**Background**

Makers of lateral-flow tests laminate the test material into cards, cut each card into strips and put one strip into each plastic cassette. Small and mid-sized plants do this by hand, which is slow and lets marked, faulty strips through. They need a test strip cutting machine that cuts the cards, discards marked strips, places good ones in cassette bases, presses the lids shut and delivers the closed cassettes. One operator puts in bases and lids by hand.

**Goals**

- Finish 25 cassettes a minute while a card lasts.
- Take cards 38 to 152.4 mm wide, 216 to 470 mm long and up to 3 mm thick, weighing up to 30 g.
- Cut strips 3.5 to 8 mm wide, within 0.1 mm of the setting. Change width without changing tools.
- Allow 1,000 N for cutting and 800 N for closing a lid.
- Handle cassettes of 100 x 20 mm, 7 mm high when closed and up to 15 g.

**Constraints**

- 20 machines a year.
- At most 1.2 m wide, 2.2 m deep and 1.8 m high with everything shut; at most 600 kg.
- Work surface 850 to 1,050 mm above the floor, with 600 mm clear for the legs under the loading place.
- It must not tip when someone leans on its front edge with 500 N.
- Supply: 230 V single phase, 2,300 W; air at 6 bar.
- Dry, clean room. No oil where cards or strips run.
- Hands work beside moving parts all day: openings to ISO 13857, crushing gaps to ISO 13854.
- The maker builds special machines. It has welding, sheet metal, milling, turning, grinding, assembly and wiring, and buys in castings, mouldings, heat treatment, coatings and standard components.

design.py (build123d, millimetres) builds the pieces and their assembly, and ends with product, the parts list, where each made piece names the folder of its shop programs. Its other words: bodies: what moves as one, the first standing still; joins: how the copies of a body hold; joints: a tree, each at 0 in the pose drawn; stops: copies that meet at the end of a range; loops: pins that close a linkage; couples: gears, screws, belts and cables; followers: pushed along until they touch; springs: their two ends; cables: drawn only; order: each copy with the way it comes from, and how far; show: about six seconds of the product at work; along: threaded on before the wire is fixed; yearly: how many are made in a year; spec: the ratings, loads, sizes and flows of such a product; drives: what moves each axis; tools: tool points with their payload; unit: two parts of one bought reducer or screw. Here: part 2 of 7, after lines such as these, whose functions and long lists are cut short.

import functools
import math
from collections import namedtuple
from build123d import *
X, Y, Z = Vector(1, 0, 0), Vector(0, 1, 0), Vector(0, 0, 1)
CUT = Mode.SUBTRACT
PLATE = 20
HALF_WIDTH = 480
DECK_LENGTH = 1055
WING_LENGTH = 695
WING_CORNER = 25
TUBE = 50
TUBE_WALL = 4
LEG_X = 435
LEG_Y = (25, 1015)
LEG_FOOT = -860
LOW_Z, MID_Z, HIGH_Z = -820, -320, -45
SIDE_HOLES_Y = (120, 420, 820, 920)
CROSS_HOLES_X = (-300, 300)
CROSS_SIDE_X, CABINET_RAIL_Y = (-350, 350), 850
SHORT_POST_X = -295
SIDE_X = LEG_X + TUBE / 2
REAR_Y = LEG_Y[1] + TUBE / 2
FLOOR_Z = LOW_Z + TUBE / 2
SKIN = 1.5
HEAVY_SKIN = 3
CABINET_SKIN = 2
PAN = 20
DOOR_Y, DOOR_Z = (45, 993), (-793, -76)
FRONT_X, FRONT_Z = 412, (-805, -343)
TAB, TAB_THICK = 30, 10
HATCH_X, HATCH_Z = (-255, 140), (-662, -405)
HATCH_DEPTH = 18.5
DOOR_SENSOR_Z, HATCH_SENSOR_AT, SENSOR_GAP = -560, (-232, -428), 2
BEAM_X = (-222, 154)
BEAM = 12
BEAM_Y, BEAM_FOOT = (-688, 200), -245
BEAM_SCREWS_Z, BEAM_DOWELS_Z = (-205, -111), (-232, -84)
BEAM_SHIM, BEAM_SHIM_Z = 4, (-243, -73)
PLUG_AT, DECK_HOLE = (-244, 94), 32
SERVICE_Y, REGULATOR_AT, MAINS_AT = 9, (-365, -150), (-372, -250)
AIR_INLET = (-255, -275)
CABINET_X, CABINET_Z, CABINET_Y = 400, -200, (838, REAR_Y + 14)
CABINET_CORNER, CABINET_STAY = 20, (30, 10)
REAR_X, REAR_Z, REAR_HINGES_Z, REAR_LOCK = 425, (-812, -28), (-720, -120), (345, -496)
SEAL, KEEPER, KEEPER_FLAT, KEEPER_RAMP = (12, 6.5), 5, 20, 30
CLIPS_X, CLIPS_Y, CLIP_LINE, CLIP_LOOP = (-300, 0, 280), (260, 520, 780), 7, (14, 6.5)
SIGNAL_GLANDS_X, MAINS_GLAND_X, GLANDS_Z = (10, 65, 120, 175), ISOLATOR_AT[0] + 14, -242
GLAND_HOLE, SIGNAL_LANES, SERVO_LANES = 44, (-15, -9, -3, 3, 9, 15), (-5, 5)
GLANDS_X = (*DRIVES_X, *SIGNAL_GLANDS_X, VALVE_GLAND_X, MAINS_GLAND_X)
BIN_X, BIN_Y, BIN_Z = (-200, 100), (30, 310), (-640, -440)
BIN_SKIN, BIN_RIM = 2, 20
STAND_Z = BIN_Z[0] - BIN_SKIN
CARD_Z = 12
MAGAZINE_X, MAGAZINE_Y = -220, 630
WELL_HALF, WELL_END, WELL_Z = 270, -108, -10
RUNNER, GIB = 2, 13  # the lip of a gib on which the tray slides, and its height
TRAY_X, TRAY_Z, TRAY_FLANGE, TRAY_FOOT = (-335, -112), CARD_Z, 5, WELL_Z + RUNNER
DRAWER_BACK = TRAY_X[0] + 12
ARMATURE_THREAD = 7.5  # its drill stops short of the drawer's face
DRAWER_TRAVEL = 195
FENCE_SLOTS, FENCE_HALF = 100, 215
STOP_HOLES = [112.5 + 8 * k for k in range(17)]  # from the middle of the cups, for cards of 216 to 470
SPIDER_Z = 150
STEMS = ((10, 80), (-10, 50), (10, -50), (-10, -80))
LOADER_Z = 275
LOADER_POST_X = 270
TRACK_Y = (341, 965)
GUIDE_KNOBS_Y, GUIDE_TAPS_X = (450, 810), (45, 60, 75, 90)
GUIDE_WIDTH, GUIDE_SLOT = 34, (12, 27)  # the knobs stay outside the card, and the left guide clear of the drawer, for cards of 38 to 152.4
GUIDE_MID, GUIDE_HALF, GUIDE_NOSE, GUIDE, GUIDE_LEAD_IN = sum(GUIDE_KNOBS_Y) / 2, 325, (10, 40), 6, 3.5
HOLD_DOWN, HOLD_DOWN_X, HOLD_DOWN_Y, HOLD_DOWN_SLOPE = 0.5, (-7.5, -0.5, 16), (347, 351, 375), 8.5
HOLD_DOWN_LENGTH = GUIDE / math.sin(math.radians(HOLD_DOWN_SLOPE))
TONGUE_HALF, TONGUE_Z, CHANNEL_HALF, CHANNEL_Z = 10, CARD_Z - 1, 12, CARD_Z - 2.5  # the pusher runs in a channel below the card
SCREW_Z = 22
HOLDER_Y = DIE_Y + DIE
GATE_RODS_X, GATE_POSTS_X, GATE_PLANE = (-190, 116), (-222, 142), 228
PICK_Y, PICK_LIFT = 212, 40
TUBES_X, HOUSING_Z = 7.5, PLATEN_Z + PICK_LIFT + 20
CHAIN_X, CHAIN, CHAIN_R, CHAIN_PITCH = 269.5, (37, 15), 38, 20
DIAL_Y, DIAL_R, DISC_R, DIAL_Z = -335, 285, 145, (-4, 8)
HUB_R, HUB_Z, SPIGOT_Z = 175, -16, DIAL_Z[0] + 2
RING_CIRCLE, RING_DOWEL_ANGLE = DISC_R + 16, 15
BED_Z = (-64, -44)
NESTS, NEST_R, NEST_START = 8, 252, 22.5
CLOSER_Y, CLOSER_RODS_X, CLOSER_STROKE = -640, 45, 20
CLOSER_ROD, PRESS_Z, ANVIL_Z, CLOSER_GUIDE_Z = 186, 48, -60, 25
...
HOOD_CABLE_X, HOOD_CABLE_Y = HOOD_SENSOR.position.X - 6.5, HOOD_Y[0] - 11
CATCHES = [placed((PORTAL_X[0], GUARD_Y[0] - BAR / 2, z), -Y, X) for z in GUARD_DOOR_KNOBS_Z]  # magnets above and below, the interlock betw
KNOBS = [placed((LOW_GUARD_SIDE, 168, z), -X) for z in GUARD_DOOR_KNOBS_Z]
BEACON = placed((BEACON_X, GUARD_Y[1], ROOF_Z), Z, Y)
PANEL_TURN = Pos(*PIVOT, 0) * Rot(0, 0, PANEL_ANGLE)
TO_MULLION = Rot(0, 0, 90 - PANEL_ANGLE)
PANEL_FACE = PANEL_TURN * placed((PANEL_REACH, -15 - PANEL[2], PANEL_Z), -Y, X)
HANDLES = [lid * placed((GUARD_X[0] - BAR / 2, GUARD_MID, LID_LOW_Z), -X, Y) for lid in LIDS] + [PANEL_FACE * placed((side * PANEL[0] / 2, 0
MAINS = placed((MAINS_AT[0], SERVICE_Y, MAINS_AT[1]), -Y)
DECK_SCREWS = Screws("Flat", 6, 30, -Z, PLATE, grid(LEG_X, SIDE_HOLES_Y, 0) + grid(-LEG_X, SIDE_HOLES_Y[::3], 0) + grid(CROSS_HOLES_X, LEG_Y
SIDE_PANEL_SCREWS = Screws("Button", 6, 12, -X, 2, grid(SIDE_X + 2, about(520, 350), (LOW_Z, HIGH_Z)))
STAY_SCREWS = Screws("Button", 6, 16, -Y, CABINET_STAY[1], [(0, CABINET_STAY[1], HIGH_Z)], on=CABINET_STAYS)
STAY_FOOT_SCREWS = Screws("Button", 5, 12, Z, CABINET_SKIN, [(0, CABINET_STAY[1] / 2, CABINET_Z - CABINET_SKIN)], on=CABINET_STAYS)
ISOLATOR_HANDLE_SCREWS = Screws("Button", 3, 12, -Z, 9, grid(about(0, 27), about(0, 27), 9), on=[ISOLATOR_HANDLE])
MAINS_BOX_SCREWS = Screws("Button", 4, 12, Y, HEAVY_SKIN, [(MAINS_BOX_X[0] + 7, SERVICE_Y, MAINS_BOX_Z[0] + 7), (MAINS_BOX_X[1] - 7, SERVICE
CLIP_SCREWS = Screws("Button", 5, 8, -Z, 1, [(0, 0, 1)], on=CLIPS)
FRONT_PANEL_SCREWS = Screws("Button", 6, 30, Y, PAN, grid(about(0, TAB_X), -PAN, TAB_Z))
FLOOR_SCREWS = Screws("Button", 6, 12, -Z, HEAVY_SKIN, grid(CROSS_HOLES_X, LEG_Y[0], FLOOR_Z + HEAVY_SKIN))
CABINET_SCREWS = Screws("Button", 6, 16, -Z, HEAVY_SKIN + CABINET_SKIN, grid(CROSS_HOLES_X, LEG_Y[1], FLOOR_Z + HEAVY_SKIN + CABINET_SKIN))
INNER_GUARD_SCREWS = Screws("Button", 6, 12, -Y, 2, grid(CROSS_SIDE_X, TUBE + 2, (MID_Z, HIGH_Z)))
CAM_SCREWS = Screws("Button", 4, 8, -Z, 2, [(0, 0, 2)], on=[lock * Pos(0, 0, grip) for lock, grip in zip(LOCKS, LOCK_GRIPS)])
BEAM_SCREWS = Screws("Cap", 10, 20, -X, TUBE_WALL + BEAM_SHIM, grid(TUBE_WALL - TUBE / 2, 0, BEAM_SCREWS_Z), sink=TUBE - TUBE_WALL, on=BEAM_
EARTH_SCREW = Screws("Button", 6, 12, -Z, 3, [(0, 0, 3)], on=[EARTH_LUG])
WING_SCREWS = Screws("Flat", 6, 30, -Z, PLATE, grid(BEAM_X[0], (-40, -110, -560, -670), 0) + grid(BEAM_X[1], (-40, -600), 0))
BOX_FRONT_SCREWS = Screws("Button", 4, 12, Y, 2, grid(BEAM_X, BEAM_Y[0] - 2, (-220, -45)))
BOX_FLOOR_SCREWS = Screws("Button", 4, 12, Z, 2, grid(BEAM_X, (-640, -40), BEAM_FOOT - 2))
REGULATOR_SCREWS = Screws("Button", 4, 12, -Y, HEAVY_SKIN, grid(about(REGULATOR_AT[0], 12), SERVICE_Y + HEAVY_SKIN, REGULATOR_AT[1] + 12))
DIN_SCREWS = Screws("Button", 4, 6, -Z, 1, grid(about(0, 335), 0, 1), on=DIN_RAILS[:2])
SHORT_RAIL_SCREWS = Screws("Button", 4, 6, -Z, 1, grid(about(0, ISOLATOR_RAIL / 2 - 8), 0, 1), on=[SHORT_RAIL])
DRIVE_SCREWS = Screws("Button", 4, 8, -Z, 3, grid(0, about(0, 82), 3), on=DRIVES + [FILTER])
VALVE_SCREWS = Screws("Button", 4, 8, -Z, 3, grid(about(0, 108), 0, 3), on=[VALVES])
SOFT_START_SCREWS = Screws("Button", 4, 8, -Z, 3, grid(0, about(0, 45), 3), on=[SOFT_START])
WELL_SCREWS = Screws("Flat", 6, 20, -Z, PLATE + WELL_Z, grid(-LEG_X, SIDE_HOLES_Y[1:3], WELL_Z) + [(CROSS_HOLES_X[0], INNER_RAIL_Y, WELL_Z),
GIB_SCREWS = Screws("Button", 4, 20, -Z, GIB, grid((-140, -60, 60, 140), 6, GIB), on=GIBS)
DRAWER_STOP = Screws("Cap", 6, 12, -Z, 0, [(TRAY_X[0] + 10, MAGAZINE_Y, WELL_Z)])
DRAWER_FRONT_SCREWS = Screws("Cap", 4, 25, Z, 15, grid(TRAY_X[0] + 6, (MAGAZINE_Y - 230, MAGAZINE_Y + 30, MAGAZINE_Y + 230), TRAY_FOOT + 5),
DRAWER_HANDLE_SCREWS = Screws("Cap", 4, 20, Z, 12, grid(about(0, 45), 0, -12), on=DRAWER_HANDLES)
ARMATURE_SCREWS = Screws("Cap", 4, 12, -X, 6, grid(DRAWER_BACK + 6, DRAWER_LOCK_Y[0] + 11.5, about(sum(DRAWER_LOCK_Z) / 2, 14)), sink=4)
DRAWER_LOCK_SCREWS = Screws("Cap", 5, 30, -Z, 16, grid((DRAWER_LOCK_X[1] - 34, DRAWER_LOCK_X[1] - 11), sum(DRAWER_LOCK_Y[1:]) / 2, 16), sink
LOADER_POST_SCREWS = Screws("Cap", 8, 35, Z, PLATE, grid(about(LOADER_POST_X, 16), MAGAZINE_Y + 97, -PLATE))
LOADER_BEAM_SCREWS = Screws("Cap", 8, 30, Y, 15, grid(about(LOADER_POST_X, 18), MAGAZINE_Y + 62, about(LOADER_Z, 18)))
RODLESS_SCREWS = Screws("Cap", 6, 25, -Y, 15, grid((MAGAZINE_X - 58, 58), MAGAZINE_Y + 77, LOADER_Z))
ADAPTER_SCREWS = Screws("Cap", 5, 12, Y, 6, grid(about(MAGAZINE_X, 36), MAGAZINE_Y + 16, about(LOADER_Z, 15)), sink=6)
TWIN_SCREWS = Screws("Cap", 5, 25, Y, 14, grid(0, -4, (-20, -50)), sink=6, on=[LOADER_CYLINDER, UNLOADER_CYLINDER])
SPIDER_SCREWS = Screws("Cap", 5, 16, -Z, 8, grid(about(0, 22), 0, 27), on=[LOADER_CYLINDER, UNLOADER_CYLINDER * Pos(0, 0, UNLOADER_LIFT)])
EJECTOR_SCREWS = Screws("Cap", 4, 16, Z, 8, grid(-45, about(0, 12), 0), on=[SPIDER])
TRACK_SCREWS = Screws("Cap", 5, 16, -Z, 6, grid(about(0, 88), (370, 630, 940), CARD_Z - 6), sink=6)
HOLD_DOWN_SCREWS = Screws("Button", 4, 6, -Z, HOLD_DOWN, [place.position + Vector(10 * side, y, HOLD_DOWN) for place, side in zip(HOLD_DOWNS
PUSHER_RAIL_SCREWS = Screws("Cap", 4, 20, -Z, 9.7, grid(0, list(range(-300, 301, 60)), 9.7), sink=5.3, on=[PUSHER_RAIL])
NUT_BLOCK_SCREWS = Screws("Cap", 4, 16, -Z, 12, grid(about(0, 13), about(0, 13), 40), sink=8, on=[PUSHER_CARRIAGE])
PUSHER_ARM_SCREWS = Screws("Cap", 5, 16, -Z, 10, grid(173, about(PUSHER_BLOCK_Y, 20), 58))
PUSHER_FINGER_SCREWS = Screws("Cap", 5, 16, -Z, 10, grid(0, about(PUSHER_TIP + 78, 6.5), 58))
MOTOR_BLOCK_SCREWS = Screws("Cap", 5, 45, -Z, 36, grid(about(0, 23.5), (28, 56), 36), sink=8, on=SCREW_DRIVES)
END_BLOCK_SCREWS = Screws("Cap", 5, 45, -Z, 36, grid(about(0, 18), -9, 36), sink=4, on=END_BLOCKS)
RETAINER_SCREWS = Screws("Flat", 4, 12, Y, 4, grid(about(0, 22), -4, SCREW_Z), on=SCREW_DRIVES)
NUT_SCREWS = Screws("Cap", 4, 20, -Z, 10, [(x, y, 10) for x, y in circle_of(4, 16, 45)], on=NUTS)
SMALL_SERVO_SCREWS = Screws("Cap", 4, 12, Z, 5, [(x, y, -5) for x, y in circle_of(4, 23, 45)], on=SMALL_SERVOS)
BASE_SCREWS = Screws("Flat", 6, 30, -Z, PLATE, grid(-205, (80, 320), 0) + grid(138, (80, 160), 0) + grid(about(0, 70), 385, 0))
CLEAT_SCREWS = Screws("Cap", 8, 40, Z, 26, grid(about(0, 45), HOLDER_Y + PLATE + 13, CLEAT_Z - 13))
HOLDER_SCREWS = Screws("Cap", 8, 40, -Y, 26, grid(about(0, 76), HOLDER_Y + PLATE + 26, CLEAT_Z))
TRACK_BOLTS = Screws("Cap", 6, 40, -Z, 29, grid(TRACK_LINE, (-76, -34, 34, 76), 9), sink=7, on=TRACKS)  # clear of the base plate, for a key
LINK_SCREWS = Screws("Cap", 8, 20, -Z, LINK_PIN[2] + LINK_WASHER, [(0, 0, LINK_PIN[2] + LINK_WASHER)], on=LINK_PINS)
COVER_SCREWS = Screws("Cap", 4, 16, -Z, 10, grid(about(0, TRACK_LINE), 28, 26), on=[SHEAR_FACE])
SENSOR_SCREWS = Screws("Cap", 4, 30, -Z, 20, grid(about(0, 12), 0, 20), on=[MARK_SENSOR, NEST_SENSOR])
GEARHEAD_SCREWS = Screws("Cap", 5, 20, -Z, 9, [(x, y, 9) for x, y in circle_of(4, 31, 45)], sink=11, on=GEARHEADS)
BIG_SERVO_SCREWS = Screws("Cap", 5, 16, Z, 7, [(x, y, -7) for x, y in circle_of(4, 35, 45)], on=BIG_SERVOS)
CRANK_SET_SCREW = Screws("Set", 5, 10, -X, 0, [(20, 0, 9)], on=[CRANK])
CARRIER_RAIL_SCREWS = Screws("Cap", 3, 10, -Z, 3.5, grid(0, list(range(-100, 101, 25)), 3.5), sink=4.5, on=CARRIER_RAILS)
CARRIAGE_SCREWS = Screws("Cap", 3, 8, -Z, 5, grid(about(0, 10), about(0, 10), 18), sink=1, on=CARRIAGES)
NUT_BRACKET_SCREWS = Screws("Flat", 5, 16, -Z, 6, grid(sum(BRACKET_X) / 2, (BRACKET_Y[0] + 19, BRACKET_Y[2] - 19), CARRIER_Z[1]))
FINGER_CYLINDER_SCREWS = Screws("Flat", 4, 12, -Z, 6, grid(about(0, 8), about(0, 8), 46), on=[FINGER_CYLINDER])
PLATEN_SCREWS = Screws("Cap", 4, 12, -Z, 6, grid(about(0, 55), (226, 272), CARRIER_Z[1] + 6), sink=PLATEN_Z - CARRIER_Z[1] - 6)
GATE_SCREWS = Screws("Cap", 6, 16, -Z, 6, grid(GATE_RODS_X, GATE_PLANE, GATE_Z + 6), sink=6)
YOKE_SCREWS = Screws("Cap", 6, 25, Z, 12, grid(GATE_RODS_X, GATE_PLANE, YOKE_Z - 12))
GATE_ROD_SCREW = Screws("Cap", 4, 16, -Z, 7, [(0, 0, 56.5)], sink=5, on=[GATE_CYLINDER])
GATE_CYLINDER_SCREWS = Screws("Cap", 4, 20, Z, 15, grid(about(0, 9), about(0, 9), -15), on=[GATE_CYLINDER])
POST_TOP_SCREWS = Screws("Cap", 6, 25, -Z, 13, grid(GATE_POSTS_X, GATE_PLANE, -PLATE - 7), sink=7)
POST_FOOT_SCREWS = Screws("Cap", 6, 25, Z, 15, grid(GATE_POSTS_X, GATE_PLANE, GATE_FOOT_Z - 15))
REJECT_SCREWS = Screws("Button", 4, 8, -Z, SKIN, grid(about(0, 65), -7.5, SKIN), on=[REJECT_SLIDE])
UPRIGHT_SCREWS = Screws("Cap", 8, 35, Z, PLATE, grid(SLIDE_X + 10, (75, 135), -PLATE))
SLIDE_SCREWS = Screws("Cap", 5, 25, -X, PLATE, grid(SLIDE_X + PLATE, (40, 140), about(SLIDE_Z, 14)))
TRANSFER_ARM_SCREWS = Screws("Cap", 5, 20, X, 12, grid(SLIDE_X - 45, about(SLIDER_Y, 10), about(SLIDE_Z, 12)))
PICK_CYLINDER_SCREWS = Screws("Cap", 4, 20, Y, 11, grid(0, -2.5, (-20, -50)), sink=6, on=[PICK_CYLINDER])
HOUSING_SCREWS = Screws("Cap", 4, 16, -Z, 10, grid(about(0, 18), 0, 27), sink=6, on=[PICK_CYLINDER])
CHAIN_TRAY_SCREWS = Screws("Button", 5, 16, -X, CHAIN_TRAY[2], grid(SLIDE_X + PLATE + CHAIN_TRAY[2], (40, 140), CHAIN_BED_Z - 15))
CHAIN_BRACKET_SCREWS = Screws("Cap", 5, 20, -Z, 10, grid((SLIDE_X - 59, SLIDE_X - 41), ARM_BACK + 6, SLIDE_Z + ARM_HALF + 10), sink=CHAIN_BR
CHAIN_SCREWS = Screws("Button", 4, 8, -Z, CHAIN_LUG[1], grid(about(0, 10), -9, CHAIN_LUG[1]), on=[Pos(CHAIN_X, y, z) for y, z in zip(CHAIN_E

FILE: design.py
BED_SCREWS = Screws("Flat", 8, 30, X, BEAM, grid(-BEAM / 2, about(0, 70), sum(BED_Z) / 2), on=[placed((x, DIAL_Y, 0), Z, X * side) for x, side in zip(BEAM_X, (1, -1))])
BEARING_SCREWS = Screws("Cap", 5, 25, -Z, 16.6, [(x, y, 16.6) for x, y in circle_of(10, 74)], sink=5.4, on=[DIAL_BEARING])
HUB_SCREWS = Screws("Cap", 5, 25, -Z, 14, [(x, y, HUB_Z + 6) for x, y in circle_of(10, 48.5)], sink=SPIGOT_Z - HUB_Z - 6, on=[DIAL])
RING_SCREWS = Screws("Cap", 5, 16, -Z, 6.5, [(x, y, DIAL_Z[0] + 6.5) for x, y in circle_of(12, RING_CIRCLE)], sink=5.5, on=[DIAL])
DISC_SCREWS = Screws("Cap", 5, 16, -Z, 4.5, [(x, y, SPIGOT_Z + 4.5) for x, y in circle_of(4, DISC_R - 14, NEST_START)], sink=5.5, on=[DIAL])
NEST_SCREWS = Screws("Button", 5, 8, -Z, 3, grid(about(0, 76), (238, 264), 3), sink=3, on=[DIAL * place for place in NEST_PLACES])
CLOSER_CYLINDER_SCREWS = Screws("Cap", 8, 40, Z, 28, grid(about(0, 23.25), about(0, 23.25), -28), sink=12, on=[CLOSER_CYLINDER])
CLOSER_GUIDE_SCREWS = Screws("Cap", 6, 50, -Z, 38, grid(about(0, 12), CLOSER_Y, 18), sink=7)
CLOSER_ROD_SCREW = Screws("Cap", 10, 30, -Z, 20, [(0, 0, 98)], on=[CLOSER_CYLINDER])
CLOSER_VALVE_SCREWS = Screws("Cap", 4, 30, X, 20, grid(CLOSER_VALVE_X[1] - 20, sum(CLOSER_VALVE_Y) / 2, (-50, -30)), sink=10)
JACK_SCREWS = Screws("Set", 8, 60, Z, ANVIL_Z - JACK_Z + 60, grid(about(0, 35), DIAL_Y - NEST_R, JACK_Z - 60))  # they set the backing pad to 0.1 under the ring
CLOSER_YOKE_SCREWS = Screws("Cap", 8, 35, Z, 20, grid(about(0, CLOSER_RODS_X), CLOSER_Y, PRESS_Z - CLOSER_ROD - 20))
PRESS_ARM_SCREWS = Screws("Cap", 8, 25, -Z, 11, grid(about(0, CLOSER_RODS_X), CLOSER_Y, PRESS_Z + 11), sink=9)
PRESS_FACE_SCREWS = Screws("Button", 4, 6, Y, 0, grid((-20, 0, 20), CLOSER_Y - 15, PRESS_Z + 10))  # they plug the holes that take other press tools
PAD_SCREWS = Screws("Cap", 5, 25, -Z, 13 + CUSHION, grid(about(0, 35), DIAL_Y - NEST_R, PRESS_Z + 13), sink=7)  # their heads lift as the cushion gives
HEIGHT_SCREW = Screws("Set", 8, 35, -Z, CLOSER_GUIDE_Z + CLOSER_STROKE + 35 - PRESS_Z - 20, [(0, HEIGHT_SCREW_Y, CLOSER_GUIDE_Z + CLOSER_STROKE + 35)])  # sets the closed height
HOOD_SCREWS = Screws("Button", 4, 16, Y, HOOD_POST_Y[0] - HOOD_Y[0], grid((sum(HOOD_POST_X) / 2, -28, 0), HOOD_Y[0], 14))
HOOD_POST_SCREWS = Screws("Cap", 5, 30, Y, HOOD_POST_Y[1] - HOOD_POST_Y[0], grid((HOOD_BAR_X + HOOD_POST_X[1]) / 2, HOOD_POST_Y[0], (HOOD_BAR_Z + 6.5, HOOD_BAR_Z + 18.5)))
HOOD_FOOT_SCREWS = Screws("Cap", 6, 35, Z, PLATE, grid(about(sum(HOOD_POST_X) / 2, 17), sum(HOOD_POST_Y) / 2, -PLATE))
CHEEK_SCREWS = Screws("Button", 4, 16, -Y, PANE, [(seat.X, CHEEK_Y + PANE, seat.Z) for seat in HOOD_POST_SCREWS.seats])
HOOD_TOP_SCREWS = Screws("Button", 3, 12, -Z, PANE, grid((-95, -20, 60), (HOOD_Y[0] + PANE / 2, HOOD_Y[1] - PANE / 2), HOOD_Z) + [(HOOD_X[1] - PANE / 2, sum(HOOD_Y) / 2, HOOD_Z)])
SWITCH_BRACKET_SCREWS = Screws("Button", 4, 12, -Z, 6, grid(HOOD_MAGNET.position.X - 15, about(sum(FLAP_Y) / 2, 24), HOOD_Z + PANE + 6))
SENSOR_BRACKET_SCREWS = Screws("Button", 4, 12, -Z, 6, grid(HOOD_SENSOR.position.X + 15, about(sum(FLAP_Y) / 2, 24), HOOD_Z + 6))
HOOD_SENSOR_SCREWS = Screws("Button", 5, 10, -Z, HINGE_LEAF, grid(about(0, SWITCH_PITCH / 2), 0, HINGE_LEAF), sink=9, on=[HOOD_MAGNET, HOOD_SENSOR])
UNLOADER_BLOCK_SCREWS = Screws("Cap", 5, 30, Z, PLATE, [(13, 13, -PLATE), (-13, -13, -PLATE)], on=[UNLOADER])
SWIVEL_SCREWS = Screws("Cap", 4, 16, -Z, 8, grid(0, about(0, SWIVEL_R - 6), SWIVEL_Z + 8), on=[UNLOADER])
ARM_SET_SCREWS = Screws("Set", 5, 10, X, 0, grid(-ROD_FLAT - 10, 0, about(UNLOADER_ARM_Z, 5)), on=[UNLOADER_TURN])
HEAD_SCREWS = Screws("Cap", 4, 25, -X, 18, grid(UNLOADER_ARM + 6, about(0, 7), UNLOADER_ARM_Z), sink=6, on=[UNLOADER_TURN])
CHUTE_SCREW = Screws("Cap", 6, 12, -X, 4, CHUTE_SEATS[:1])
STOP_BOX_SCREWS = Screws("Flat", 4, 30, -Z, PLATE, grid(about(0, 27), about(0, 31), PLATE), on=STOP_BOXES)

CUBE_FLOOR = 4


def cube(centre, size, *ways):
    return Pos(*centre), size, ways


END_CUBES = [cube((x, y, GUARD_Z), BAR, X * side, -Z) for y in GUARD_Y for x, side in zip(GUARD_X, (1, -1))]
PORTAL_CUBES = [cube((x, GUARD_Y[0], PORTAL_Z), BAR, X * side, -Z, -Y) for x, side in zip(PORTAL_X, (1, -1))]
LID_CUBES = [(lid * place, size, ways) for lid in LIDS for y, side in zip(LID_Y, (1, -1)) for place, size, ways in (cube((LID_RAIL_X, y, GUARD_Z), BAR, Y * side, -X), cube((GUARD_X[0], y, GUARD_Z), BAR, Y * side, X, -Z), cube((GUARD_X[0], y, LID_LOW_Z), BAR, Y * side, Z))]
LOW_CUBES = [cube((x, LOW_GUARD_Y, PORTAL_Z), SMALL_BAR, X * side, -Z, Y) for x, side in zip(PORTAL_X, (1, -1))]
CUBES = END_CUBES + PORTAL_CUBES + LID_CUBES + LOW_CUBES
CUBE_SCREWS = [[Screws("Button", 6, 16, way, CUBE_FLOOR, [way * (size / 2 - CUBE_FLOOR)], sink=size - CUBE_FLOOR, on=[place]) for way in ways] for place, size, ways in CUBES]


def cube_place(place, size, ways):
    """The cube's own screws point along +x, +y and +z."""
    a, b, *c = ways
    if c and a.cross(b).dot(c[0]) < 0:
        a, b = b, a
    return place * placed((0, 0, 0), a.cross(b), a)


def bar_screws(size, side, spots, on, length=35, under=0):
    """Screws across a profile, their heads on the floor of the slot at that side."""
    return Screws("Button", 6, length, -side, size - SLOT_DEPTH[size] + under, [side * (size / 2 - SLOT_DEPTH[size]) + Z * spot for spot in spots], sink=SLOT_DEPTH[size], on=on)


H = BAR / 2
END_RAIL = GUARD_X[1] - GUARD_X[0] - BAR
SPINE = GUARD_Y[1] - GUARD_Y[0] - BAR
LID_RAIL = LID_Y[1] - LID_Y[0] - BAR
FOOT_RAILS = (PORTAL_X[0] - GUARD_X[0] - BAR, GUARD_X[1] - PORTAL_X[1] - BAR)
SILL_Y = ((GUARD_Y[0] + H, MAGAZINE_Y - WELL_HALF - 2), (MAGAZINE_Y + WELL_HALF + 2, GUARD_Y[1] - H), (GUARD_Y[0] + H, GUARD_Y[1] - H))
CORNER_POSTS = [placed((x, y, 0), Z, X * side) for y in GUARD_Y for x, side in zip(GUARD_X, (-1, 1))]
HEADERS = [placed((GUARD_X[0] + H, y, GUARD_Z), X, Z) for y in GUARD_Y]
REAR_RAIL = placed((GUARD_X[0] + H, GUARD_Y[1], H), X, Z)
FRONT_RAILS = [placed((x + H, GUARD_Y[0], H), X, Z) for x in (GUARD_X[0], PORTAL_X[1])]
PORTAL_POSTS = [Pos(x, GUARD_Y[0], 0) for x in PORTAL_X]
LINTEL = placed((PORTAL_X[0] + H, GUARD_Y[0], PORTAL_Z), X, Z)
MULLIONS = [Pos(MULLION_X, GUARD_Y[0], PORTAL_Z + H), Pos(MULLION_X, GUARD_Y[1], BAR)]
SPINE_PLACE = placed((SPINE_X, GUARD_Y[0] + H, GUARD_Z), Y, Z)
SILLS = [[placed((x, y[0], z), Y, Z) for z in (H, 3 * H)] for x, y in zip((GUARD_X[0], GUARD_X[0], GUARD_X[1]), SILL_Y)]
LID_RAILS = [lid * placed((x, LID_Y[0] + H, z), Y, Z) for lid in LIDS for x, z in ((LID_RAIL_X, GUARD_Z), (GUARD_X[0], GUARD_Z), (GUARD_X[0], LID_LOW_Z))]
LID_RIBS = [lid * placed((GUARD_X[0] + H, y, GUARD_Z), X, Z) for lid in LIDS for y in LID_Y]
LID_POSTS = [lid * Pos(GUARD_X[0], y, LID_LOW_Z + H) for lid in LIDS for y in LID_Y]
LOW_SIDES = [placed((x, LOW_GUARD_Y + SMALL_BAR / 2, z), Y, Z) for z in (LOW_RAIL_Z, PORTAL_Z) for x in PORTAL_X]
LOW_FRONTS = [placed((PORTAL_X[0] + SMALL_BAR / 2, LOW_GUARD_Y, z), X, Z) for z in (FRONT_BAR_Z, PORTAL_Z)]
LOW_POSTS = [Pos(x, LOW_GUARD_Y, 0) for x in PORTAL_X]
MULLION_SPOT, REAR_SCREWS_X = MULLION_X - GUARD_X[0] - H, 240

POST_SCREWS = bar_screws(BAR, X, [H], CORNER_POSTS)
STRUT_ARM_SCREWS = bar_screws(BAR, X, [STRUT_FOOT[1]], CORNER_POSTS)
HEADER_SCREWS = bar_screws(BAR, X, [MULLION_SPOT], HEADERS)
SPINE_SCREWS = [bar_screws(BAR, Y * side, [END_RAIL / 2], [place]) for place, side in zip(HEADERS, (1, -1))]
REAR_RAIL_SCREWS = bar_screws(BAR, X, about(END_RAIL / 2, REAR_SCREWS_X), [REAR_RAIL])
REAR_MULLION_SCREW = bar_screws(BAR, -X, [MULLION_SPOT], [REAR_RAIL])
FRONT_RAIL_SCREWS = [bar_screws(BAR, X, [length / 2], [place]) for place, length in zip(FRONT_RAILS, FOOT_RAILS)]
PORTAL_SCREWS = [bar_screws(BAR, X * side, [H], [place]) for place, side in zip(PORTAL_POSTS, (1, -1))]
PORTAL_RAIL_SCREWS = bar_screws(BAR, Y, [LOW_RAIL_Z], PORTAL_POSTS)
LINTEL_SCREW = bar_screws(BAR, -X, [MULLION_X - PORTAL_X[0] - H], [LINTEL])
PIVOT_BRACKET_SCREWS = bar_screws(BAR, Y, (40, 72), MULLIONS[:1])
SILL_SCREWS = [bar_screws(BAR, X, (30, y[1] - y[0] - 30), pair[1:], 60, BAR) for pair, y in zip(SILLS, SILL_Y)]
STRUT_LUG_SCREWS = Screws("Button", 6, 30, -X, BAR - SLOT_DEPTH[BAR], [(H - SLOT_DEPTH[BAR], 0, STRUT_HEAD[0] - GUARD_X[0] - H)], sink=SLOT_DEPTH[BAR], on=LID_RIBS)
LOW_RAIL_SCREWS = bar_screws(SMALL_BAR, -Y, [LOW_RAIL_Z], LOW_POSTS)
FRONT_BAR_SCREWS = [bar_screws(SMALL_BAR, X * side, [FRONT_BAR_Z], [place]) for place, side in zip(LOW_POSTS, (-1, 1))]
FIXED_LEAF_SCREWS = Screws("Button", 5, 10, -Z, HINGE_LEAF, [(HINGE_REACH, 0, HINGE_LEAF)], on=LID_HINGES + DOOR_HINGES + HOOD_HINGES + FRONT_HINGES)
LID_LEAF_SCREWS = Screws("Button", 5, 10, -Z, HINGE_LEAF, [(-HINGE_REACH, 0, HINGE_LEAF)], on=LID_HINGES + FLAP_HINGES + FRONT_HINGES)
DOOR_LEAF_SCREWS = Screws("Button", 5, 16, -Z, HINGE_LEAF + PANE, [(-HINGE_REACH, 0, HINGE_LEAF)], on=DOOR_HINGES + [SKIRT_HINGE])
SKIRT_LEAF_SCREW = Screws("Button", 5, 16, -Z, HINGE_LEAF + PANE, [(HINGE_REACH, 0, HINGE_LEAF)], on=[SKIRT_HINGE])
HANDLE_SCREWS = Screws("Button", 5, 10, -Z, HINGE_LEAF, grid(about(0, HANDLE_PITCH / 2), 0, HINGE_LEAF), sink=36, on=HANDLES)
LID_SWITCH_SCREWS = Screws("Button", 5, 10, -Z, HINGE_LEAF, HOOD_SENSOR_SCREWS.seats, sink=9, on=LID_SWITCHES)
KNOB_SCREWS = Screws("Button", 5, 12, Z, PANE, [(0, 0, -PANE)], on=KNOBS)
SKIRT_SCREWS = Screws("Button", 5, 12, -Z, PANE, [(0, 0, PANE)], on=FRONT_SKIRT_FIXINGS + SIDE_SKIRT_FIXINGS)
GUARD_FOOT_SCREWS = Screws("Button", 5, 10, -X, HINGE_LEAF, [(HINGE_LEAF, 0, LOW_RAIL_Z)], on=GUARD_FEET)
GUARD_FOOT_BOLTS = Screws("Button", 5, 16, -Z, HINGE_LEAF, [(20, 0, HINGE_LEAF)], on=GUARD_FEET)
PIVOT_SET_SCREWS = Screws("Cap", 6, 12, Y, 0, grid(PIVOT[0], PIVOT[1] - POST / 2 - 12, (304, 324)))  # their tips bear on the post
SWING_STOP = Screws("Cap", 8, 10, point(TO_MULLION, -X), 0, [point(TO_MULLION, (PIVOT_HUB - 1, 0, PANEL_ARM_Z[0] + 8))], on=[PANEL_TURN])
COLLAR_SET_SCREW = Screws("Set", 5, 10, -X, 0, [(PIVOT[0] + 25, PIVOT[1], PANEL_ARM_Z[1] + 8.5)])
PANEL_ARM_SCREWS = Screws("Cap", 6, 35, -Y, 23, grid((PANEL_REACH - 150, PANEL_REACH), 8, PANEL_ARM_Z[1] - 12), sink=7, on=[PANEL_TURN])
FACE_SCREWS = Screws("Button", 5, 10, -Z, 3, grid(about(0, PANEL[0] / 2 - 12), about(0, PANEL[1] / 2 - 12), 0), on=[PANEL_FACE])
SCREEN_SCREWS = Screws("Button", 4, 8, Z, 3, grid(about(SCREEN_AT[0], SCREEN[0] / 2 - 6), about(SCREEN_AT[1], 60), -3), on=[PANEL_FACE])

ACROSS = Rot(0, 0, 90)
LID_LEAVES = [range(k * len(LID_HINGES_Y), (k + 1) * len(LID_HINGES_Y)) for k in (0, 1)]
LAST_LEAVES = (len(LID_HINGES), len(LID_HINGES) + 1)
HOOD_LEAVES = [k + len(DOOR_HINGES) for k in LAST_LEAVES]
FRONT_LEAVES = [k + len(HOOD_HINGES) for k in HOOD_LEAVES]


def switch_nuts(k):
    return [LID_SWITCHES[k] * Pos(x, 0) * ACROSS for x in about(0, SWITCH_PITCH / 2)]


# Slot nuts lie along y of their place, under the face z = 0.
SLOT_NUTS = {
    "Spine-1": [hinge * Pos(HINGE_REACH, 0) for hinge in LID_HINGES],
    "Left low post-1": [hinge * Pos(HINGE_REACH, 0) for hinge in DOOR_HINGES],
    "Low side rail-1": [foot * placed((0, 0, LOW_RAIL_Z), X, Z) for foot in GUARD_FEET] + SIDE_SKIRT_FIXINGS[:3],
    "Low side rail-2": SIDE_SKIRT_FIXINGS[3:],
    "Low front rail-1": FRONT_SKIRT_FIXINGS + [SKIRT_HINGE * Pos(HINGE_REACH, 0, -PANE)],
    "Left portal post-1": CATCHES,
    "Rear header-1": [BEACON],
    "Rear sill-2": switch_nuts(0),
    "Long sill-2": switch_nuts(2),
    **{f"Lid rail-{3 * k + 1}": [LID_HINGES[n] * Pos(-HINGE_REACH, 0) for n in LID_LEAVES[k]] for k in (0, 1)},
    **{f"Lid rail-{3 * k + 3}": [HANDLES[k] * Pos(x, 0) * ACROSS for x in about(0, HANDLE_PITCH / 2)] + switch_nuts(2 * k + 1) for k in (0, 1)},
    "Tray-1": [clamp * Pos(0, 0, -6) * ACROSS for clamp in FENCE_CLAMPS],
}
JACK_NUTS = [Pos(seat.X, seat.Y, ANVIL_Z - 6.8) for seat in JACK_SCREWS.seats] + [Pos(0, HEIGHT_SCREW_Y, PRESS_Z + 20)]
HOSE_FITTINGS = [placed((x, PICK_Y - 8, HOUSING_Z + 11), -Y) for x in about(0, TUBES_X)] + [UNLOADER_TURN * Pos(UNLOADER_ARM, 0, HEAD_Z[1])]
CLOSED_NESTS, LOADED_NESTS = (4, 5), (0, 1, 3)
BUSHES_12 = [Pos(x, GATE_PLANE, -PLATE) for x in GATE_RODS_X] + [UNLOADER * Pos(0, 0, UNLOADER_BLOCK), UNLOADER * placed((0, 0, 0), -Z)]
BUSHES_16 = [Pos(x, CLOSER_Y, z) for z in (2.5, -45) for x in about(0, CLOSER_RODS_X)]
PANEL_HOLE, CHAIN_HOLE = (282, 150), (CHAIN_X, 90)
CABLE_HOLES = ((290, 430), (300, 800), (262, 965), PANEL_HOLE, CHAIN_HOLE, (-275, 960))
WING_HOLES = ((128, -610, 0), (-185, HOOD_CABLE_Y, 0))
BEAM_HOLES = ((BEAM_X[0] - BEAM / 2, STOPS_AT[0][1], -85), (BEAM_X[1] - BEAM / 2, -540, -60))
CASE_HOLE = (-160, 30, -PANEL[2])
BEACON_HOLE = (-275, 70)
PANE_HOLE = 16

PANE_GROMMETS = [placed((BEACON_HOLE[0], GUARD_Y[1] - PANE / 2, BEACON_HOLE[1]), Y), placed((*PIVOT, PORTAL_Z + PANE / 2), -Z)]
BEAM_PLUG_SCREW = Screws("Cap", 8, 10, X, 0, [(BEAM_X[0] - BEAM / 2, -662, -160)])

# ---- Frame, doors and panels


def square_tube(axis, span):
    half = about(0, TUBE / 2)
    prism(axis, rectangle(half, half, 1.5 * TUBE_WALL), span)
    half = about(0, TUBE / 2 - TUBE_WALL)
    prism(axis, rectangle(half, half, 0.5 * TUBE_WALL), span, CUT)


@made("Leg", STEEL, FRAME_GREY)
def make_leg():
    with BuildPart() as leg:
        square_tube("z", (0, -PLATE - LEG_FOOT))
    return leg.part


@made("Foot plate", STEEL, FRAME_GREY)
def make_foot_plate():
    with BuildPart() as plate:
        prism("z", rectangle(about(0, TUBE / 2), about(0, TUBE / 2), 1.5 * TUBE_WALL), (-10, 0))
        drill(plate, holes("tap", 16, [(0, 0, 0)], -Z, 10))
    return plate.part


@made("Side rail", STEEL, FRAME_GREY)
def make_side_rail():
    with BuildPart() as rail:
        square_tube("y", (LEG_Y[0] + TUBE / 2, LEG_Y[1] - TUBE / 2))
        drill(rail, holes("tap", 6, grid(0, SIDE_HOLES_Y, TUBE / 2), -Z, TUBE_WALL), holes("tap", 6, [(TUBE / 2, seat.Y, 0) for seat in SIDE_PANEL_SCREWS.seats[::2]], -X, TUBE_WALL),
              holes("tap", 5, grid(CLIP_LINE, CLIPS_Y, -TUBE / 2), Z, TUBE_WALL))
    return rail.part


@made("Cross rail", STEEL, FRAME_GREY)
def make_cross_rail():
    with BuildPart() as rail:
        square_tube("x", about(0, LEG_X - TUBE / 2))
        drill(rail, holes("tap", 6, grid(CROSS_HOLES_X, 0, TUBE / 2), -Z, TUBE_WALL), holes("tap", 6, grid(CROSS_SIDE_X, TUBE / 2, 0), -Y, TUBE_WALL), holes("tap", 5, grid(CLIPS_X, 0, -TUBE / 2), Z, TUBE_WALL))
    return rail.part


@made("Short post", STEEL, FRAME_GREY)
def make_short_post():
    with BuildPart() as post:
        square_tube("z", (MID_Z + TUBE / 2, HIGH_Z - TUBE / 2))
    return post.part


@made("Beam post", STEEL, FRAME_GREY)
def make_beam_post():
    with BuildPart() as post:
        square_tube("z", (MID_Z + TUBE / 2, HIGH_Z - TUBE / 2))
        drill(post, [hole._replace(kind="drill", depth=min(hole.depth, TUBE), through=True) for hole in BEAM_SCREWS.clear()], holes("ream", 10.03, grid(-TUBE / 2, 0, BEAM_DOWELS_Z), X, TUBE_WALL))
    return post.part


@made("Beam shim", ALU, SILVER)
def make_beam_shim():
    """Takes up the scatter of the welded posts: each is faced, between 2 and 6, to the gap that the dial bed leaves between beam and post"""
    with BuildPart() as shim:
        prism("x", rectangle(about(0, TUBE / 2 - 1.5 * TUBE_WALL), BEAM_SHIM_Z, 3), (-TUBE / 2 - BEAM_SHIM, -TUBE / 2))
        drill(shim, holes("drill", CLEARANCE[10], grid(-TUBE / 2, 0, BEAM_SCREWS_Z + BEAM_DOWELS_Z), -X, BEAM_SHIM))
    return shim.part


def tapped_tab(d):
    with BuildPart() as tab:
        block(about(0, TAB / 2), about(0, TAB / 2), (0, TAB_THICK))
        drill(tab, holes("tap", d, [(0, 0, TAB_THICK)], -Z, TAB_THICK))
    return tab.part


@made("Frame tab", STEEL, FRAME_GREY)
def make_frame_tab():
    return tapped_tab(6)


@made("Sensor tab", STEEL, FRAME_GREY)
def make_sensor_tab():
    return tapped_tab(12)


@made("Service plate", STEEL, FRAME_GREY)
def make_service_plate():
    with BuildPart() as plate:
        block((TUBE / 2 - LEG_X, SHORT_POST_X - TUBE / 2), (SERVICE_Y, SERVICE_Y + HEAVY_SKIN), (MID_Z + TUBE / 2, HIGH_Z - TUBE / 2))
        drill(plate, REGULATOR_SCREWS.clear(), MAINS_BOX_SCREWS.clear(), holes("drill", 22.3, [MAINS.position], Y, HEAVY_SKIN), holes("drill", 14, [(REGULATOR_AT[0], SERVICE_Y, REGULATOR_AT[1] + z) for z in (-8, 32)], Y, HEAVY_SKIN))
    return plate.part


@made("Inlet block", STEEL, FRAME_GREY)
def make_inlet_block():
    """Bulkhead for the air line: G1/4, ISO 228."""
    with BuildPart() as inlet:
        block(about(AIR_INLET[0], 15), (SERVICE_Y, SERVICE_Y + 20), about(AIR_INLET[1], 20))
        drill(inlet, holes("tap", 13.16, [(AIR_INLET[0], SERVICE_Y, AIR_INLET[1])], Y, 20))
    return inlet.part


@made("Floor pan", SHEET, FRAME_GREY)
def make_floor_pan():
    with BuildPart() as pan:
        prism("z", rectangle(about(0, LEG_X - TUBE / 2 - 2), (TAB_THICK + 2, REAR_Y - 2), 3), (FLOOR_Z, FLOOR_Z + HEAVY_SKIN))
        drill(pan, FLOOR_SCREWS.clear(), CABINET_SCREWS.clear())
    return pan.part


@made("Bin stand", SHEET, FRAME_GREY)
def make_bin_stand():
    with BuildPart() as stand:
        folded(BIN_X, (-BIN_Y[1], -BIN_Y[0]), BIN_SKIN, STAND_Z - FLOOR_Z - HEAVY_SKIN, "uU", placed((0, 0, STAND_Z), -Z, X))
    return stand.part


@made("Bin tray", SHEET, FRAME_GREY)
def make_bin_tray():
    """Guides the bin at both sides and stops it under the reject slide"""
    with BuildPart() as tray:
        folded((BIN_X[0] - 3, BIN_X[1] + 3), (BIN_Y[0] - 10, BIN_Y[1] + 3), BIN_SKIN, BIN_RIM, "uUV", Pos(0, 0, STAND_Z))
    return tray.part


@made("Cabinet", SHEET, "light grey paint")
def make_cabinet():
    """Stands on two cross rails and is tied to the frame at its top; the rear panel is its door"""
    with BuildPart() as cabinet:
        folded(about(0, CABINET_X), (FLOOR_Z + HEAVY_SKIN, CABINET_Z), CABINET_SKIN, CABINET_Y[1] - CABINET_Y[0], place=placed((0, CABINET_Y[0], 0), Y, -X))
        drill(cabinet, CABINET_SCREWS.clear(), DIN_SCREWS.taps(0, 1, through=CABINET_SKIN), DRIVE_SCREWS.taps(*range(6), through=CABINET_SKIN), VALVE_SCREWS.taps(0, through=CABINET_SKIN),
              SHORT_RAIL_SCREWS.taps(0, through=CABINET_SKIN), SOFT_START_SCREWS.taps(0, through=CABINET_SKIN), STAY_FOOT_SCREWS.clear(0, 1), holes("drill", GLAND_HOLE, grid(GLANDS_X, CABINET_Y[0], GLANDS_Z), Y, CABINET_SKIN))
    return cabinet.part


@made("Cabinet corner", STEEL, "light grey paint")
def make_cabinet_corner():
    """Spot-welded across the open seam between two walls"""
    leg, t = CABINET_CORNER, CABINET_SKIN
    with BuildPart() as corner:
        prism("z", [(0, 0), (leg, 0), (leg, t), (t, t), (t, leg), (0, leg)], (0, CABINET_Y[1] - CABINET_Y[0] - 11))
    return corner.part


@made("Cabinet keeper", STEEL, "light grey paint")
def make_cabinet_keeper():
    """The cam of the door's lock turns in behind it, up a ramp that draws the door on to its seal"""
    face, flat = REAR_Y - TAB_THICK, about(REAR_LOCK[1], KEEPER_FLAT / 2)
    foot = about(REAR_LOCK[1], KEEPER_FLAT / 2 + KEEPER / math.tan(math.radians(KEEPER_RAMP)))
    with BuildPart() as keeper:
        prism("x", [(face, flat[0]), (face + KEEPER, foot[0]), (face + KEEPER, foot[1]), (face, flat[1])], (CABINET_INSIDE[0] - TAB, CABINET_INSIDE[0]))
    return keeper.part


@made("Cabinet stay", STEEL, FRAME_GREY)
def make_cabinet_stay():
    with BuildPart() as stay:
        block(about(0, CABINET_STAY[0] / 2), (0, CABINET_STAY[1]), (CABINET_Z, HIGH_Z + 12))
        drill(stay, STAY_SCREWS.clear(), STAY_FOOT_SCREWS.taps())
    return stay.part


@made("Inner guard", SHEET, "light grey paint")
def make_inner_guard():
    """Shuts the base off behind the front rails, round the beams and the service plate."""
    low, high, left, right = MID_Z - 15, HIGH_Z + 13, -365, LEG_X - TUBE / 2 - 2
    with BuildPart() as guard:
        prism("y", rectangle((left, right), (low, high), 3), (TUBE, TUBE + 2))
        prism("y", rectangle((BEAM_X[0] - 16, BEAM_X[1] + 8), (BEAM_FOOT - 2, 0), 1), (TUBE, TUBE + 2), CUT)
        prism("y", rectangle((left - 10, SHORT_POST_X - 23), (MID_Z + 23, HIGH_Z - 23), 3), (TUBE, TUBE + 2), CUT)
        drill(guard, INNER_GUARD_SCREWS.clear(), holes("drill", 18, [(AIR_INLET[0], TUBE, AIR_INLET[1])], Y, 2))
    return guard.part


@made("Door", SHEET, WHITE)
def make_door():
    with BuildPart() as door:
        folded(DOOR_Y, DOOR_Z, SKIN, PAN, place=placed((-SIDE_X - PAN, 0, 0), X, Y))
        drill(door, holes("drill", 19.2, [LOCKS[0].position], X, SKIN))
    return door.part


@made("Front panel", SHEET, WHITE)
def make_front_panel():
    with BuildPart() as panel:
        folded(about(0, FRONT_X), FRONT_Z, SKIN, PAN, place=placed((0, -PAN, 0), Y, -X))
        left, right, low, high, (x, z) = HATCH_X[0] + 20, HATCH_X[1] - 20, HATCH_Z[0] + 17, HATCH_Z[1] - 17, HATCH_SENSOR_AT
        prism("y", [(left, low, 6), (right, low, 6), (right, high, 6), (x + 20, high, 6), (x + 20, z - 18, 6), (left, z - 18, 6)], (-PAN, SKIN - PAN), CUT)
        drill(panel, FRONT_PANEL_SCREWS.clear(), holes("drill", 12.2, [(x, -PAN, z)], Y, SKIN))
    return panel.part


@made("Hatch", SHEET, WHITE)
def make_hatch():
    with BuildPart() as hatch:
        folded((-HATCH_X[1], -HATCH_X[0]), HATCH_Z, SKIN, HATCH_DEPTH, place=placed((0, -PAN - HATCH_DEPTH, 0), Y, -X))
        drill(hatch, holes("drill", 19.2, [LOCKS[1].position], Y, SKIN))
    return hatch.part


@made("Side panel", SHEET, WHITE)
def make_side_panel():
    with BuildPart() as panel:
        prism("x", rectangle(LEG_Y, (LOW_Z - 15, HIGH_Z + 15), 4), (SIDE_X, SIDE_X + 2))
        drill(panel, SIDE_PANEL_SCREWS.clear())
    return panel.part


REAR_FACE = placed((0, REAR_Y + PAN, 0), -Y, X)


@made("Rear panel", SHEET, WHITE)
def make_rear_panel():
    """The cabinet's door: the isolator's handle lets it open only at OFF"""
    skin = (REAR_Y + PAN - SKIN, REAR_Y + PAN)
    with BuildPart() as panel:
        folded(about(0, REAR_X), REAR_Z, SKIN, PAN, place=REAR_FACE)
        for x in (-200, 200):
            for z in (-740, -725, -710, -280, -265, -250):  # vents
                slot("y", (x - 90, z), (x + 90, z), 4, skin)
        drill(panel, holes("drill", 19.2, [LOCKS[2].position], -Y, SKIN), holes("drill", 22.3, [ISOLATOR_HANDLE.position], -Y, SKIN), ISOLATOR_HANDLE_SCREWS.taps(0, through=SKIN))
    return panel.part


def beam(k, *patterns):
    with BuildPart() as plate:
        under_rail = HIGH_Z - TUBE / 2 - 1
        prism("x", [(BEAM_Y[0], BEAM_FOOT), (BEAM_Y[1], BEAM_FOOT, 12), (BEAM_Y[1], under_rail, 12), (-1, under_rail, 3), (-1, -PLATE), (BEAM_Y[0], -PLATE)], about(BEAM_X[k], BEAM / 2))
        own = lambda pattern: [hole for hole in pattern if hole.at.X == BEAM_X[k]]
        dowels = [Hole("ream", 10 - PRESS_FIT, place.position, point(place, Z) - place.position, BEAM, True) for place in BEAM_DOWELS[2 * k:2 * k + 2]]
        drill(plate, dowels, BEAM_SCREWS.taps(k, through=BEAM), BED_SCREWS.clear(k), own(WING_SCREWS.taps() + BOX_FRONT_SCREWS.taps() + BOX_FLOOR_SCREWS.taps()), *patterns)
    return plate.part


@made("Left beam", STEEL, BOX_GREY)
def make_left_beam():
    return beam(0, BEAM_PLUG_SCREW.taps(through=BEAM), holes("drill", 14, BEAM_HOLES[:1], X, BEAM))


@made("Right beam", STEEL, BOX_GREY)
def make_right_beam():
    return beam(1, TWIN_SCREWS.taps(1, through=BEAM), holes("tap", 6, [seat - X * CHUTE_SCREW.grip for seat in CHUTE_SEATS], -X, BEAM), holes("drill", 14, BEAM_HOLES[1:], X, BEAM))


@made("Box front", SHEET, BOX_GREY)
def make_box_front():
    with BuildPart() as cover:
        prism("y", rectangle((BEAM_X[0] - BEAM / 2, BEAM_X[1] + BEAM / 2), (BEAM_FOOT - 2, -PLATE), 1), (BEAM_Y[0] - 2, BEAM_Y[0]))
        drill(cover, BOX_FRONT_SCREWS.clear())
    return cover.part


@made("Box floor", SHEET, BOX_GREY)
def make_box_floor():
    with BuildPart() as cover:
        prism("z", rectangle((BEAM_X[0] - BEAM / 2, BEAM_X[1] + BEAM / 2), (BEAM_Y[0], -2), 1), (BEAM_FOOT - 2, BEAM_FOOT))
        prism("z", rectangle((BEAM_X[0] + BEAM / 2 + BEAM_SHIM + TUBE + 2, BEAM_X[1] - BEAM / 2 - BEAM_SHIM - TUBE - 2), (-10, TUBE - 0.5), 1), (BEAM_FOOT - 2, BEAM_FOOT))
        drill(cover, BOX_FLOOR_SCREWS.clear(), holes("drill", 22.3, [place.position for place in FOOT_SOCKETS], Z, 2))
    return cover.part

@made("Deck", STEEL, TOP_GREY)
def make_deck():
    """Faced on both sides: the datum of rail, track and shear."""
    well, gate = about(MAGAZINE_Y, WELL_HALF), about(GATE_PLANE, 14)
    with BuildPart() as deck:
        prism("z", [(-HALF_WIDTH, 0), (HALF_WIDTH, 0), (HALF_WIDTH, DECK_LENGTH, 5), (-HALF_WIDTH, DECK_LENGTH, 5), (-HALF_WIDTH, well[1]), (WELL_END, well[1], 3), (WELL_END, well[0], 3), (-HALF_WIDTH, well[0])], (-PLATE, 0))
        prism("z", [(-116, 24, 5), (120, 24, 5), (120, gate[0]), (129, gate[0], 3), (129, gate[1], 3), (120, gate[1]), (120, HOLDER_Y + PLATE + 2, 3), (-116, HOLDER_Y + PLATE + 2, 3)], (-PLATE, 0), CUT)
        for x, y in (*CABLE_HOLES, PLUG_AT):
            rod(DECK_HOLE, (x, y, 0), -Z, PLATE, CUT)
        tapped = lambda pattern, *copies: pattern.taps(*copies, through=PLATE)
        drill(deck, DECK_SCREWS.clear(), BASE_SCREWS.clear(), LOADER_POST_SCREWS.clear(), UPRIGHT_SCREWS.clear(), tapped(TRACK_SCREWS), tapped(PUSHER_RAIL_SCREWS, 0), tapped(MOTOR_BLOCK_SCREWS, 0), tapped(END_BLOCK_SCREWS, 0),
              tapped(REAR_RAIL_SCREWS, 0), *[tapped(pattern, 0) for pattern in FRONT_RAIL_SCREWS + SILL_SCREWS], tapped(GUARD_FOOT_BOLTS, 1), tapped(DRAWER_LOCK_SCREWS),
              holes("tap", 12, [(place.position.X, place.position.Y, 0) for place in SENSORS[:2]], -Z, PLATE), holes("drill", 24, [(GATE_RODS_X[0], GATE_PLANE, 0)], -Z, PLATE))
    return deck.part


@made("Wing", ALU, TOP_GREY)
def make_wing():
    w, front, c, notch = HALF_WIDTH, -WING_LENGTH, WING_CORNER, CHUTE_TOP[0] - 13
    with BuildPart() as wing:
        prism("z", [(-w, 0), (-w, front + c), (c - w, front), (125, front), (CHUTE_X[0] - 6, front + 55, 8), (CHUTE_X[0] - 6, notch, 8), (CHUTE_X[1] + 10, notch, 8), (CHUTE_X[1] + 10, front + 15), (CHUTE_X[1] + 25, front), (w - c, front), (w, front + c), (w, 0)], (-PLATE, 0))
        rod(2 * DIAL_R + 4, (0, DIAL_Y, 0), -Z, PLATE, CUT)
        for x, y in STOPS_AT:
            rod(44, (x, y, -PLATE), Z, PLATE - 4, CUT)
        drill(wing, WING_SCREWS.clear(), STOP_BOX_SCREWS.clear(0, 1), CLOSER_GUIDE_SCREWS.clear()[::2], UNLOADER_BLOCK_SCREWS.clear(0), HOOD_FOOT_SCREWS.clear(), GUARD_FOOT_BOLTS.taps(0, through=PLATE),
              holes("drill", 22.5, [(x, y, 0) for x, y in STOPS_AT + (UNLOADER_AT,)], -Z, PLATE), holes("drill", 18, grid(about(0, CLOSER_RODS_X), CLOSER_Y, 0), -Z, PLATE), holes("drill", 14, WING_HOLES, -Z, PLATE),
              holes("drill", CLEARANCE[6], [(x, y, 0) for x, y, _ in CLOSER_DOWELS], -Z, PLATE))
    return wing.part


# ---- Magazine and loader


@made("Well floor", ALU, BLACK_ANODISED)
def make_well_floor():
    with BuildPart() as floor:
        prism("z", rectangle((2 - HALF_WIDTH, WELL_END - 2), about(MAGAZINE_Y, WELL_HALF - 1), 3), (-PLATE, WELL_Z))
        drill(floor, WELL_SCREWS.clear(), GIB_SCREWS.taps(0, 1, through=PLATE + WELL_Z), DRAWER_STOP.taps(through=PLATE + WELL_Z))
    return floor.part


@made("Gib", "acetal (POM)", "black plastic")
def make_gib():
    with BuildPart() as gib:
        block(about(0, 180), (0, 19), (0, GIB))
        block(about(0, 180), (12, 19), (RUNNER, RUNNER + TRAY_FLANGE + 0.4), CUT)
        drill(gib, GIB_SCREWS.clear())
    return gib.part


@made("Tray", ALU, SILVER)
def make_tray():
    stop = DRAWER_STOP.seats[0]
    with BuildPart() as tray:
        block(TRAY_X, about(MAGAZINE_Y, WELL_HALF - 13.3), (TRAY_FOOT, TRAY_FOOT + TRAY_FLANGE))
        block(TRAY_X, about(MAGAZINE_Y, WELL_HALF - 21), (TRAY_FOOT, TRAY_Z))
        for y in about(MAGAZINE_Y, FENCE_SLOTS):
            slot("z", (MAGAZINE_X - 91, y), (MAGAZINE_X + 91, y), 5.6, (TRAY_FOOT, TRAY_Z))
            slot("z", (MAGAZINE_X - 98, y), (MAGAZINE_X + 98, y), 10.4, (TRAY_FOOT, TRAY_Z - 8))
        slot("z", (stop.X, stop.Y), (stop.X + DRAWER_TRAVEL, stop.Y), 10.2, (TRAY_FOOT, TRAY_FOOT + 7))
        drill(tray, DRAWER_FRONT_SCREWS.clear(), holes("tap", 5, [(MAGAZINE_X, y, TRAY_Z) for spot in STOP_HOLES for y in about(MAGAZINE_Y, spot)], -Z, 10, False))
    return tray.part


@made("Drawer front", ALU, SILVER)
def make_drawer_front():
    with BuildPart() as front:
        block((TRAY_X[0], DRAWER_BACK), about(MAGAZINE_Y, WELL_HALF - 1), (TRAY_Z, 2 * BAR - 2))
        drill(front, DRAWER_FRONT_SCREWS.taps(), DRAWER_HANDLE_SCREWS.clear(0, 1), [hole._replace(depth=ARMATURE_THREAD) for hole in ARMATURE_SCREWS.taps()])
    return front.part


@made("Fence", ALU, SILVER)
def make_fence():
    with BuildPart() as fence:
        prism("y", [(0, 0), (22, 0), (22, 6), (6, 6), (6, 44), (0, 44)], about(0, FENCE_HALF))
        drill(fence, holes("drill", 5.5, grid(14, about(0, FENCE_SLOTS), 6), -Z, 6))
    return fence.part


@made("Loader post", ALU, SILVER)
def make_loader_post():
    with BuildPart() as post:
        block(about(LOADER_POST_X, 30), about(MAGAZINE_Y + 97, 20), (0, LOADER_Z + 30))
        drill(post, LOADER_POST_SCREWS.taps(), LOADER_BEAM_SCREWS.taps())
    return post.part


@made("Loader beam", ALU, SILVER)
def make_loader_beam():
    with BuildPart() as beam_bar:
        block((MAGAZINE_X - 70, LOADER_POST_X + 30), (MAGAZINE_Y + 62, MAGAZINE_Y + 77), about(LOADER_Z, 30))
        drill(beam_bar, LOADER_BEAM_SCREWS.clear(), RODLESS_SCREWS.clear())
    return beam_bar.part


@made("Loader adapter", ALU, SILVER)
def make_loader_adapter():
    side = [(27, SPIDER_Z + 35, 3), (27, LOADER_Z - 25, 8), (45, LOADER_Z - 25, 3), (45, LOADER_Z + 25, 3)]
    with BuildPart() as adapter:
        prism("y", [(MAGAZINE_X + u, *rest) for u, *rest in side] + [(MAGAZINE_X - u, *rest) for u, *rest in side[::-1]], (MAGAZINE_Y + 10, MAGAZINE_Y + 22))
        drill(adapter, ADAPTER_SCREWS.clear(), TWIN_SCREWS.taps(0, through=12))
    return adapter.part


@made("Spider", ALU, SILVER)
def make_spider():
    with BuildPart() as spider:
        prism("z", [(-20, -92, 6), (20, -92, 6), (20, -20, 6), (30, -20, 3), (30, 20, 3), (20, 20, 6), (20, 92, 6), (-20, 92, 6), (-20, 20, 6), (-58, 20, 6), (-58, -20, 6), (-20, -20, 6)], (0, 8))
        drill(spider, holes("tap", 8, [(x, y, 8) for x, y in STEMS], -Z, 8), holes("drill", CLEARANCE[5], grid(about(0, 22), 0, 8), -Z, 8), EJECTOR_SCREWS.clear())
    return spider.part


# ---- Track, pusher and the pieces that both screw drives share


@made("Track", ALU, "hard anodised aluminium")
def make_track():
    with BuildPart() as track:
        block(about(0, 100), TRACK_Y, (0, CARD_Z))
        block(about(0, CHANNEL_HALF), TRACK_Y, (CHANNEL_Z, CARD_Z), CUT)
        drill(track, TRACK_SCREWS.clear(), holes("tap", 5, grid([x for spot in GUIDE_TAPS_X for x in about(0, spot)], GUIDE_KNOBS_Y, CARD_Z), -Z, CARD_Z))
    return track.part


@made("Card guide", ALU, SILVER)
def make_card_guide():
    """Either end is a nose that reaches through the holder into the die."""
    end, (nose, length) = GUIDE_HALF, GUIDE_NOSE
    side = [(0, end), (nose, end), (nose, end - length, 6.5), (GUIDE_WIDTH, end - length, 3)]
    with BuildPart() as guide:
        prism("z", side + [(u, -v, *rest) for u, v, *rest in side[::-1]], (0, GUIDE))
        for y in GUIDE_KNOBS_Y:
            slot("z", *[(x, y - GUIDE_MID) for x in GUIDE_SLOT], 5.6, (0, GUIDE))
        drill(guide, holes("tap", 4, [(10, way * (seat.Y - GUIDE_MID), GUIDE) for seat in HOLD_DOWN_SCREWS.seats[:2] for way in (-1, 1)], -Z, GUIDE),
              grooves=[vee((-1, -end - 2, GUIDE), (-1, end + 2, GUIDE), -Z, GUIDE_LEAD_IN + 1)])
    return guide.part


def hold_down(side):
    """A leaf that presses the card's edge on to the die, 7 before the cut, with 2 to 4 N."""
    (inner, outer, root), (knee, neck, back), slope, t = [side * x for x in HOLD_DOWN_X], HOLD_DOWN_Y, math.radians(HOLD_DOWN_SLOPE), HOLD_DOWN
    tip = Vector(knee - HOLD_DOWN_LENGTH * math.cos(slope), -GUIDE)
    with BuildPart() as leaf:
        prism("x", [(neck, 0), (knee, 0, 4 * t), (tip.X, tip.Y), (tip.X - t * math.sin(slope), tip.Y + t * math.cos(slope)), (knee - t * math.tan(slope / 2), t, 5 * t), (neck, t)], (inner, outer))
        block((inner, root), (neck, back), (0, t))
        drill(leaf, holes("drill", CLEARANCE[4], [(10 * side, seat.Y, t) for seat in HOLD_DOWN_SCREWS.seats[:2]], -Z, t))
    return leaf.part


@made("Left hold-down", "spring steel", "steel")
def make_left_hold_down():
    return hold_down(-1)


@made("Right hold-down", "spring steel", "steel")
def make_right_hold_down():
    return hold_down(1)


PIECES["Left hold-down"]["flexible"] = PIECES["Right hold-down"]["flexible"] = True

@made("Motor block", ALU, SILVER)
def make_motor_block():
    """Fixed bearing, coupling room and 40 mm servo flange in one."""
    with BuildPart() as housing:
        block(about(0, 30), (0, 78), (0, 2 * SCREW_Z))
        prism("z", rectangle(about(0, 16), (18, 64), 6.5), (8, 2 * SCREW_Z), CUT)
        flange = [Hole("tap", 4, Vector(x, 78, SCREW_Z + z), -Y, 9, False) for x, z in circle_of(4, 23, 45)]
        drill(housing, MOTOR_BLOCK_SCREWS.clear(), RETAINER_SCREWS.taps(), flange, holes("bore", 30, [(0, 0, SCREW_Z)], Y, 14, False), holes("counterbore", 24, [(0, 0, SCREW_Z)], Y, 24),
              holes("bore", 30.05, [(0, 78, SCREW_Z)], -Y, 20.5, False))
    return housing.part


@made("Retainer", ALU, SILVER)
def make_retainer():
    with BuildPart() as retainer:
        prism("y", clipped(about(0, 30), about(SCREW_Z, 20), 4), (-4, 0))
        drill(retainer, RETAINER_SCREWS.clear(), holes("drill", 24, [(0, -4, SCREW_Z)], Y, 4))
    return retainer.part


@made("End block", ALU, SILVER)
def make_end_block():
    """The outer ring of the 608 bearing floats in its seat, 22 G7."""
    with BuildPart() as housing:
        block(about(0, 26), (-18, 0), (0, 40))
        drill(housing, END_BLOCK_SCREWS.clear(), holes("bore", 22.02, [(0, 0, SCREW_Z)], -Y, 9, False), holes("drill", 14, [(0, 0, SCREW_Z)], -Y, 18))
    return housing.part
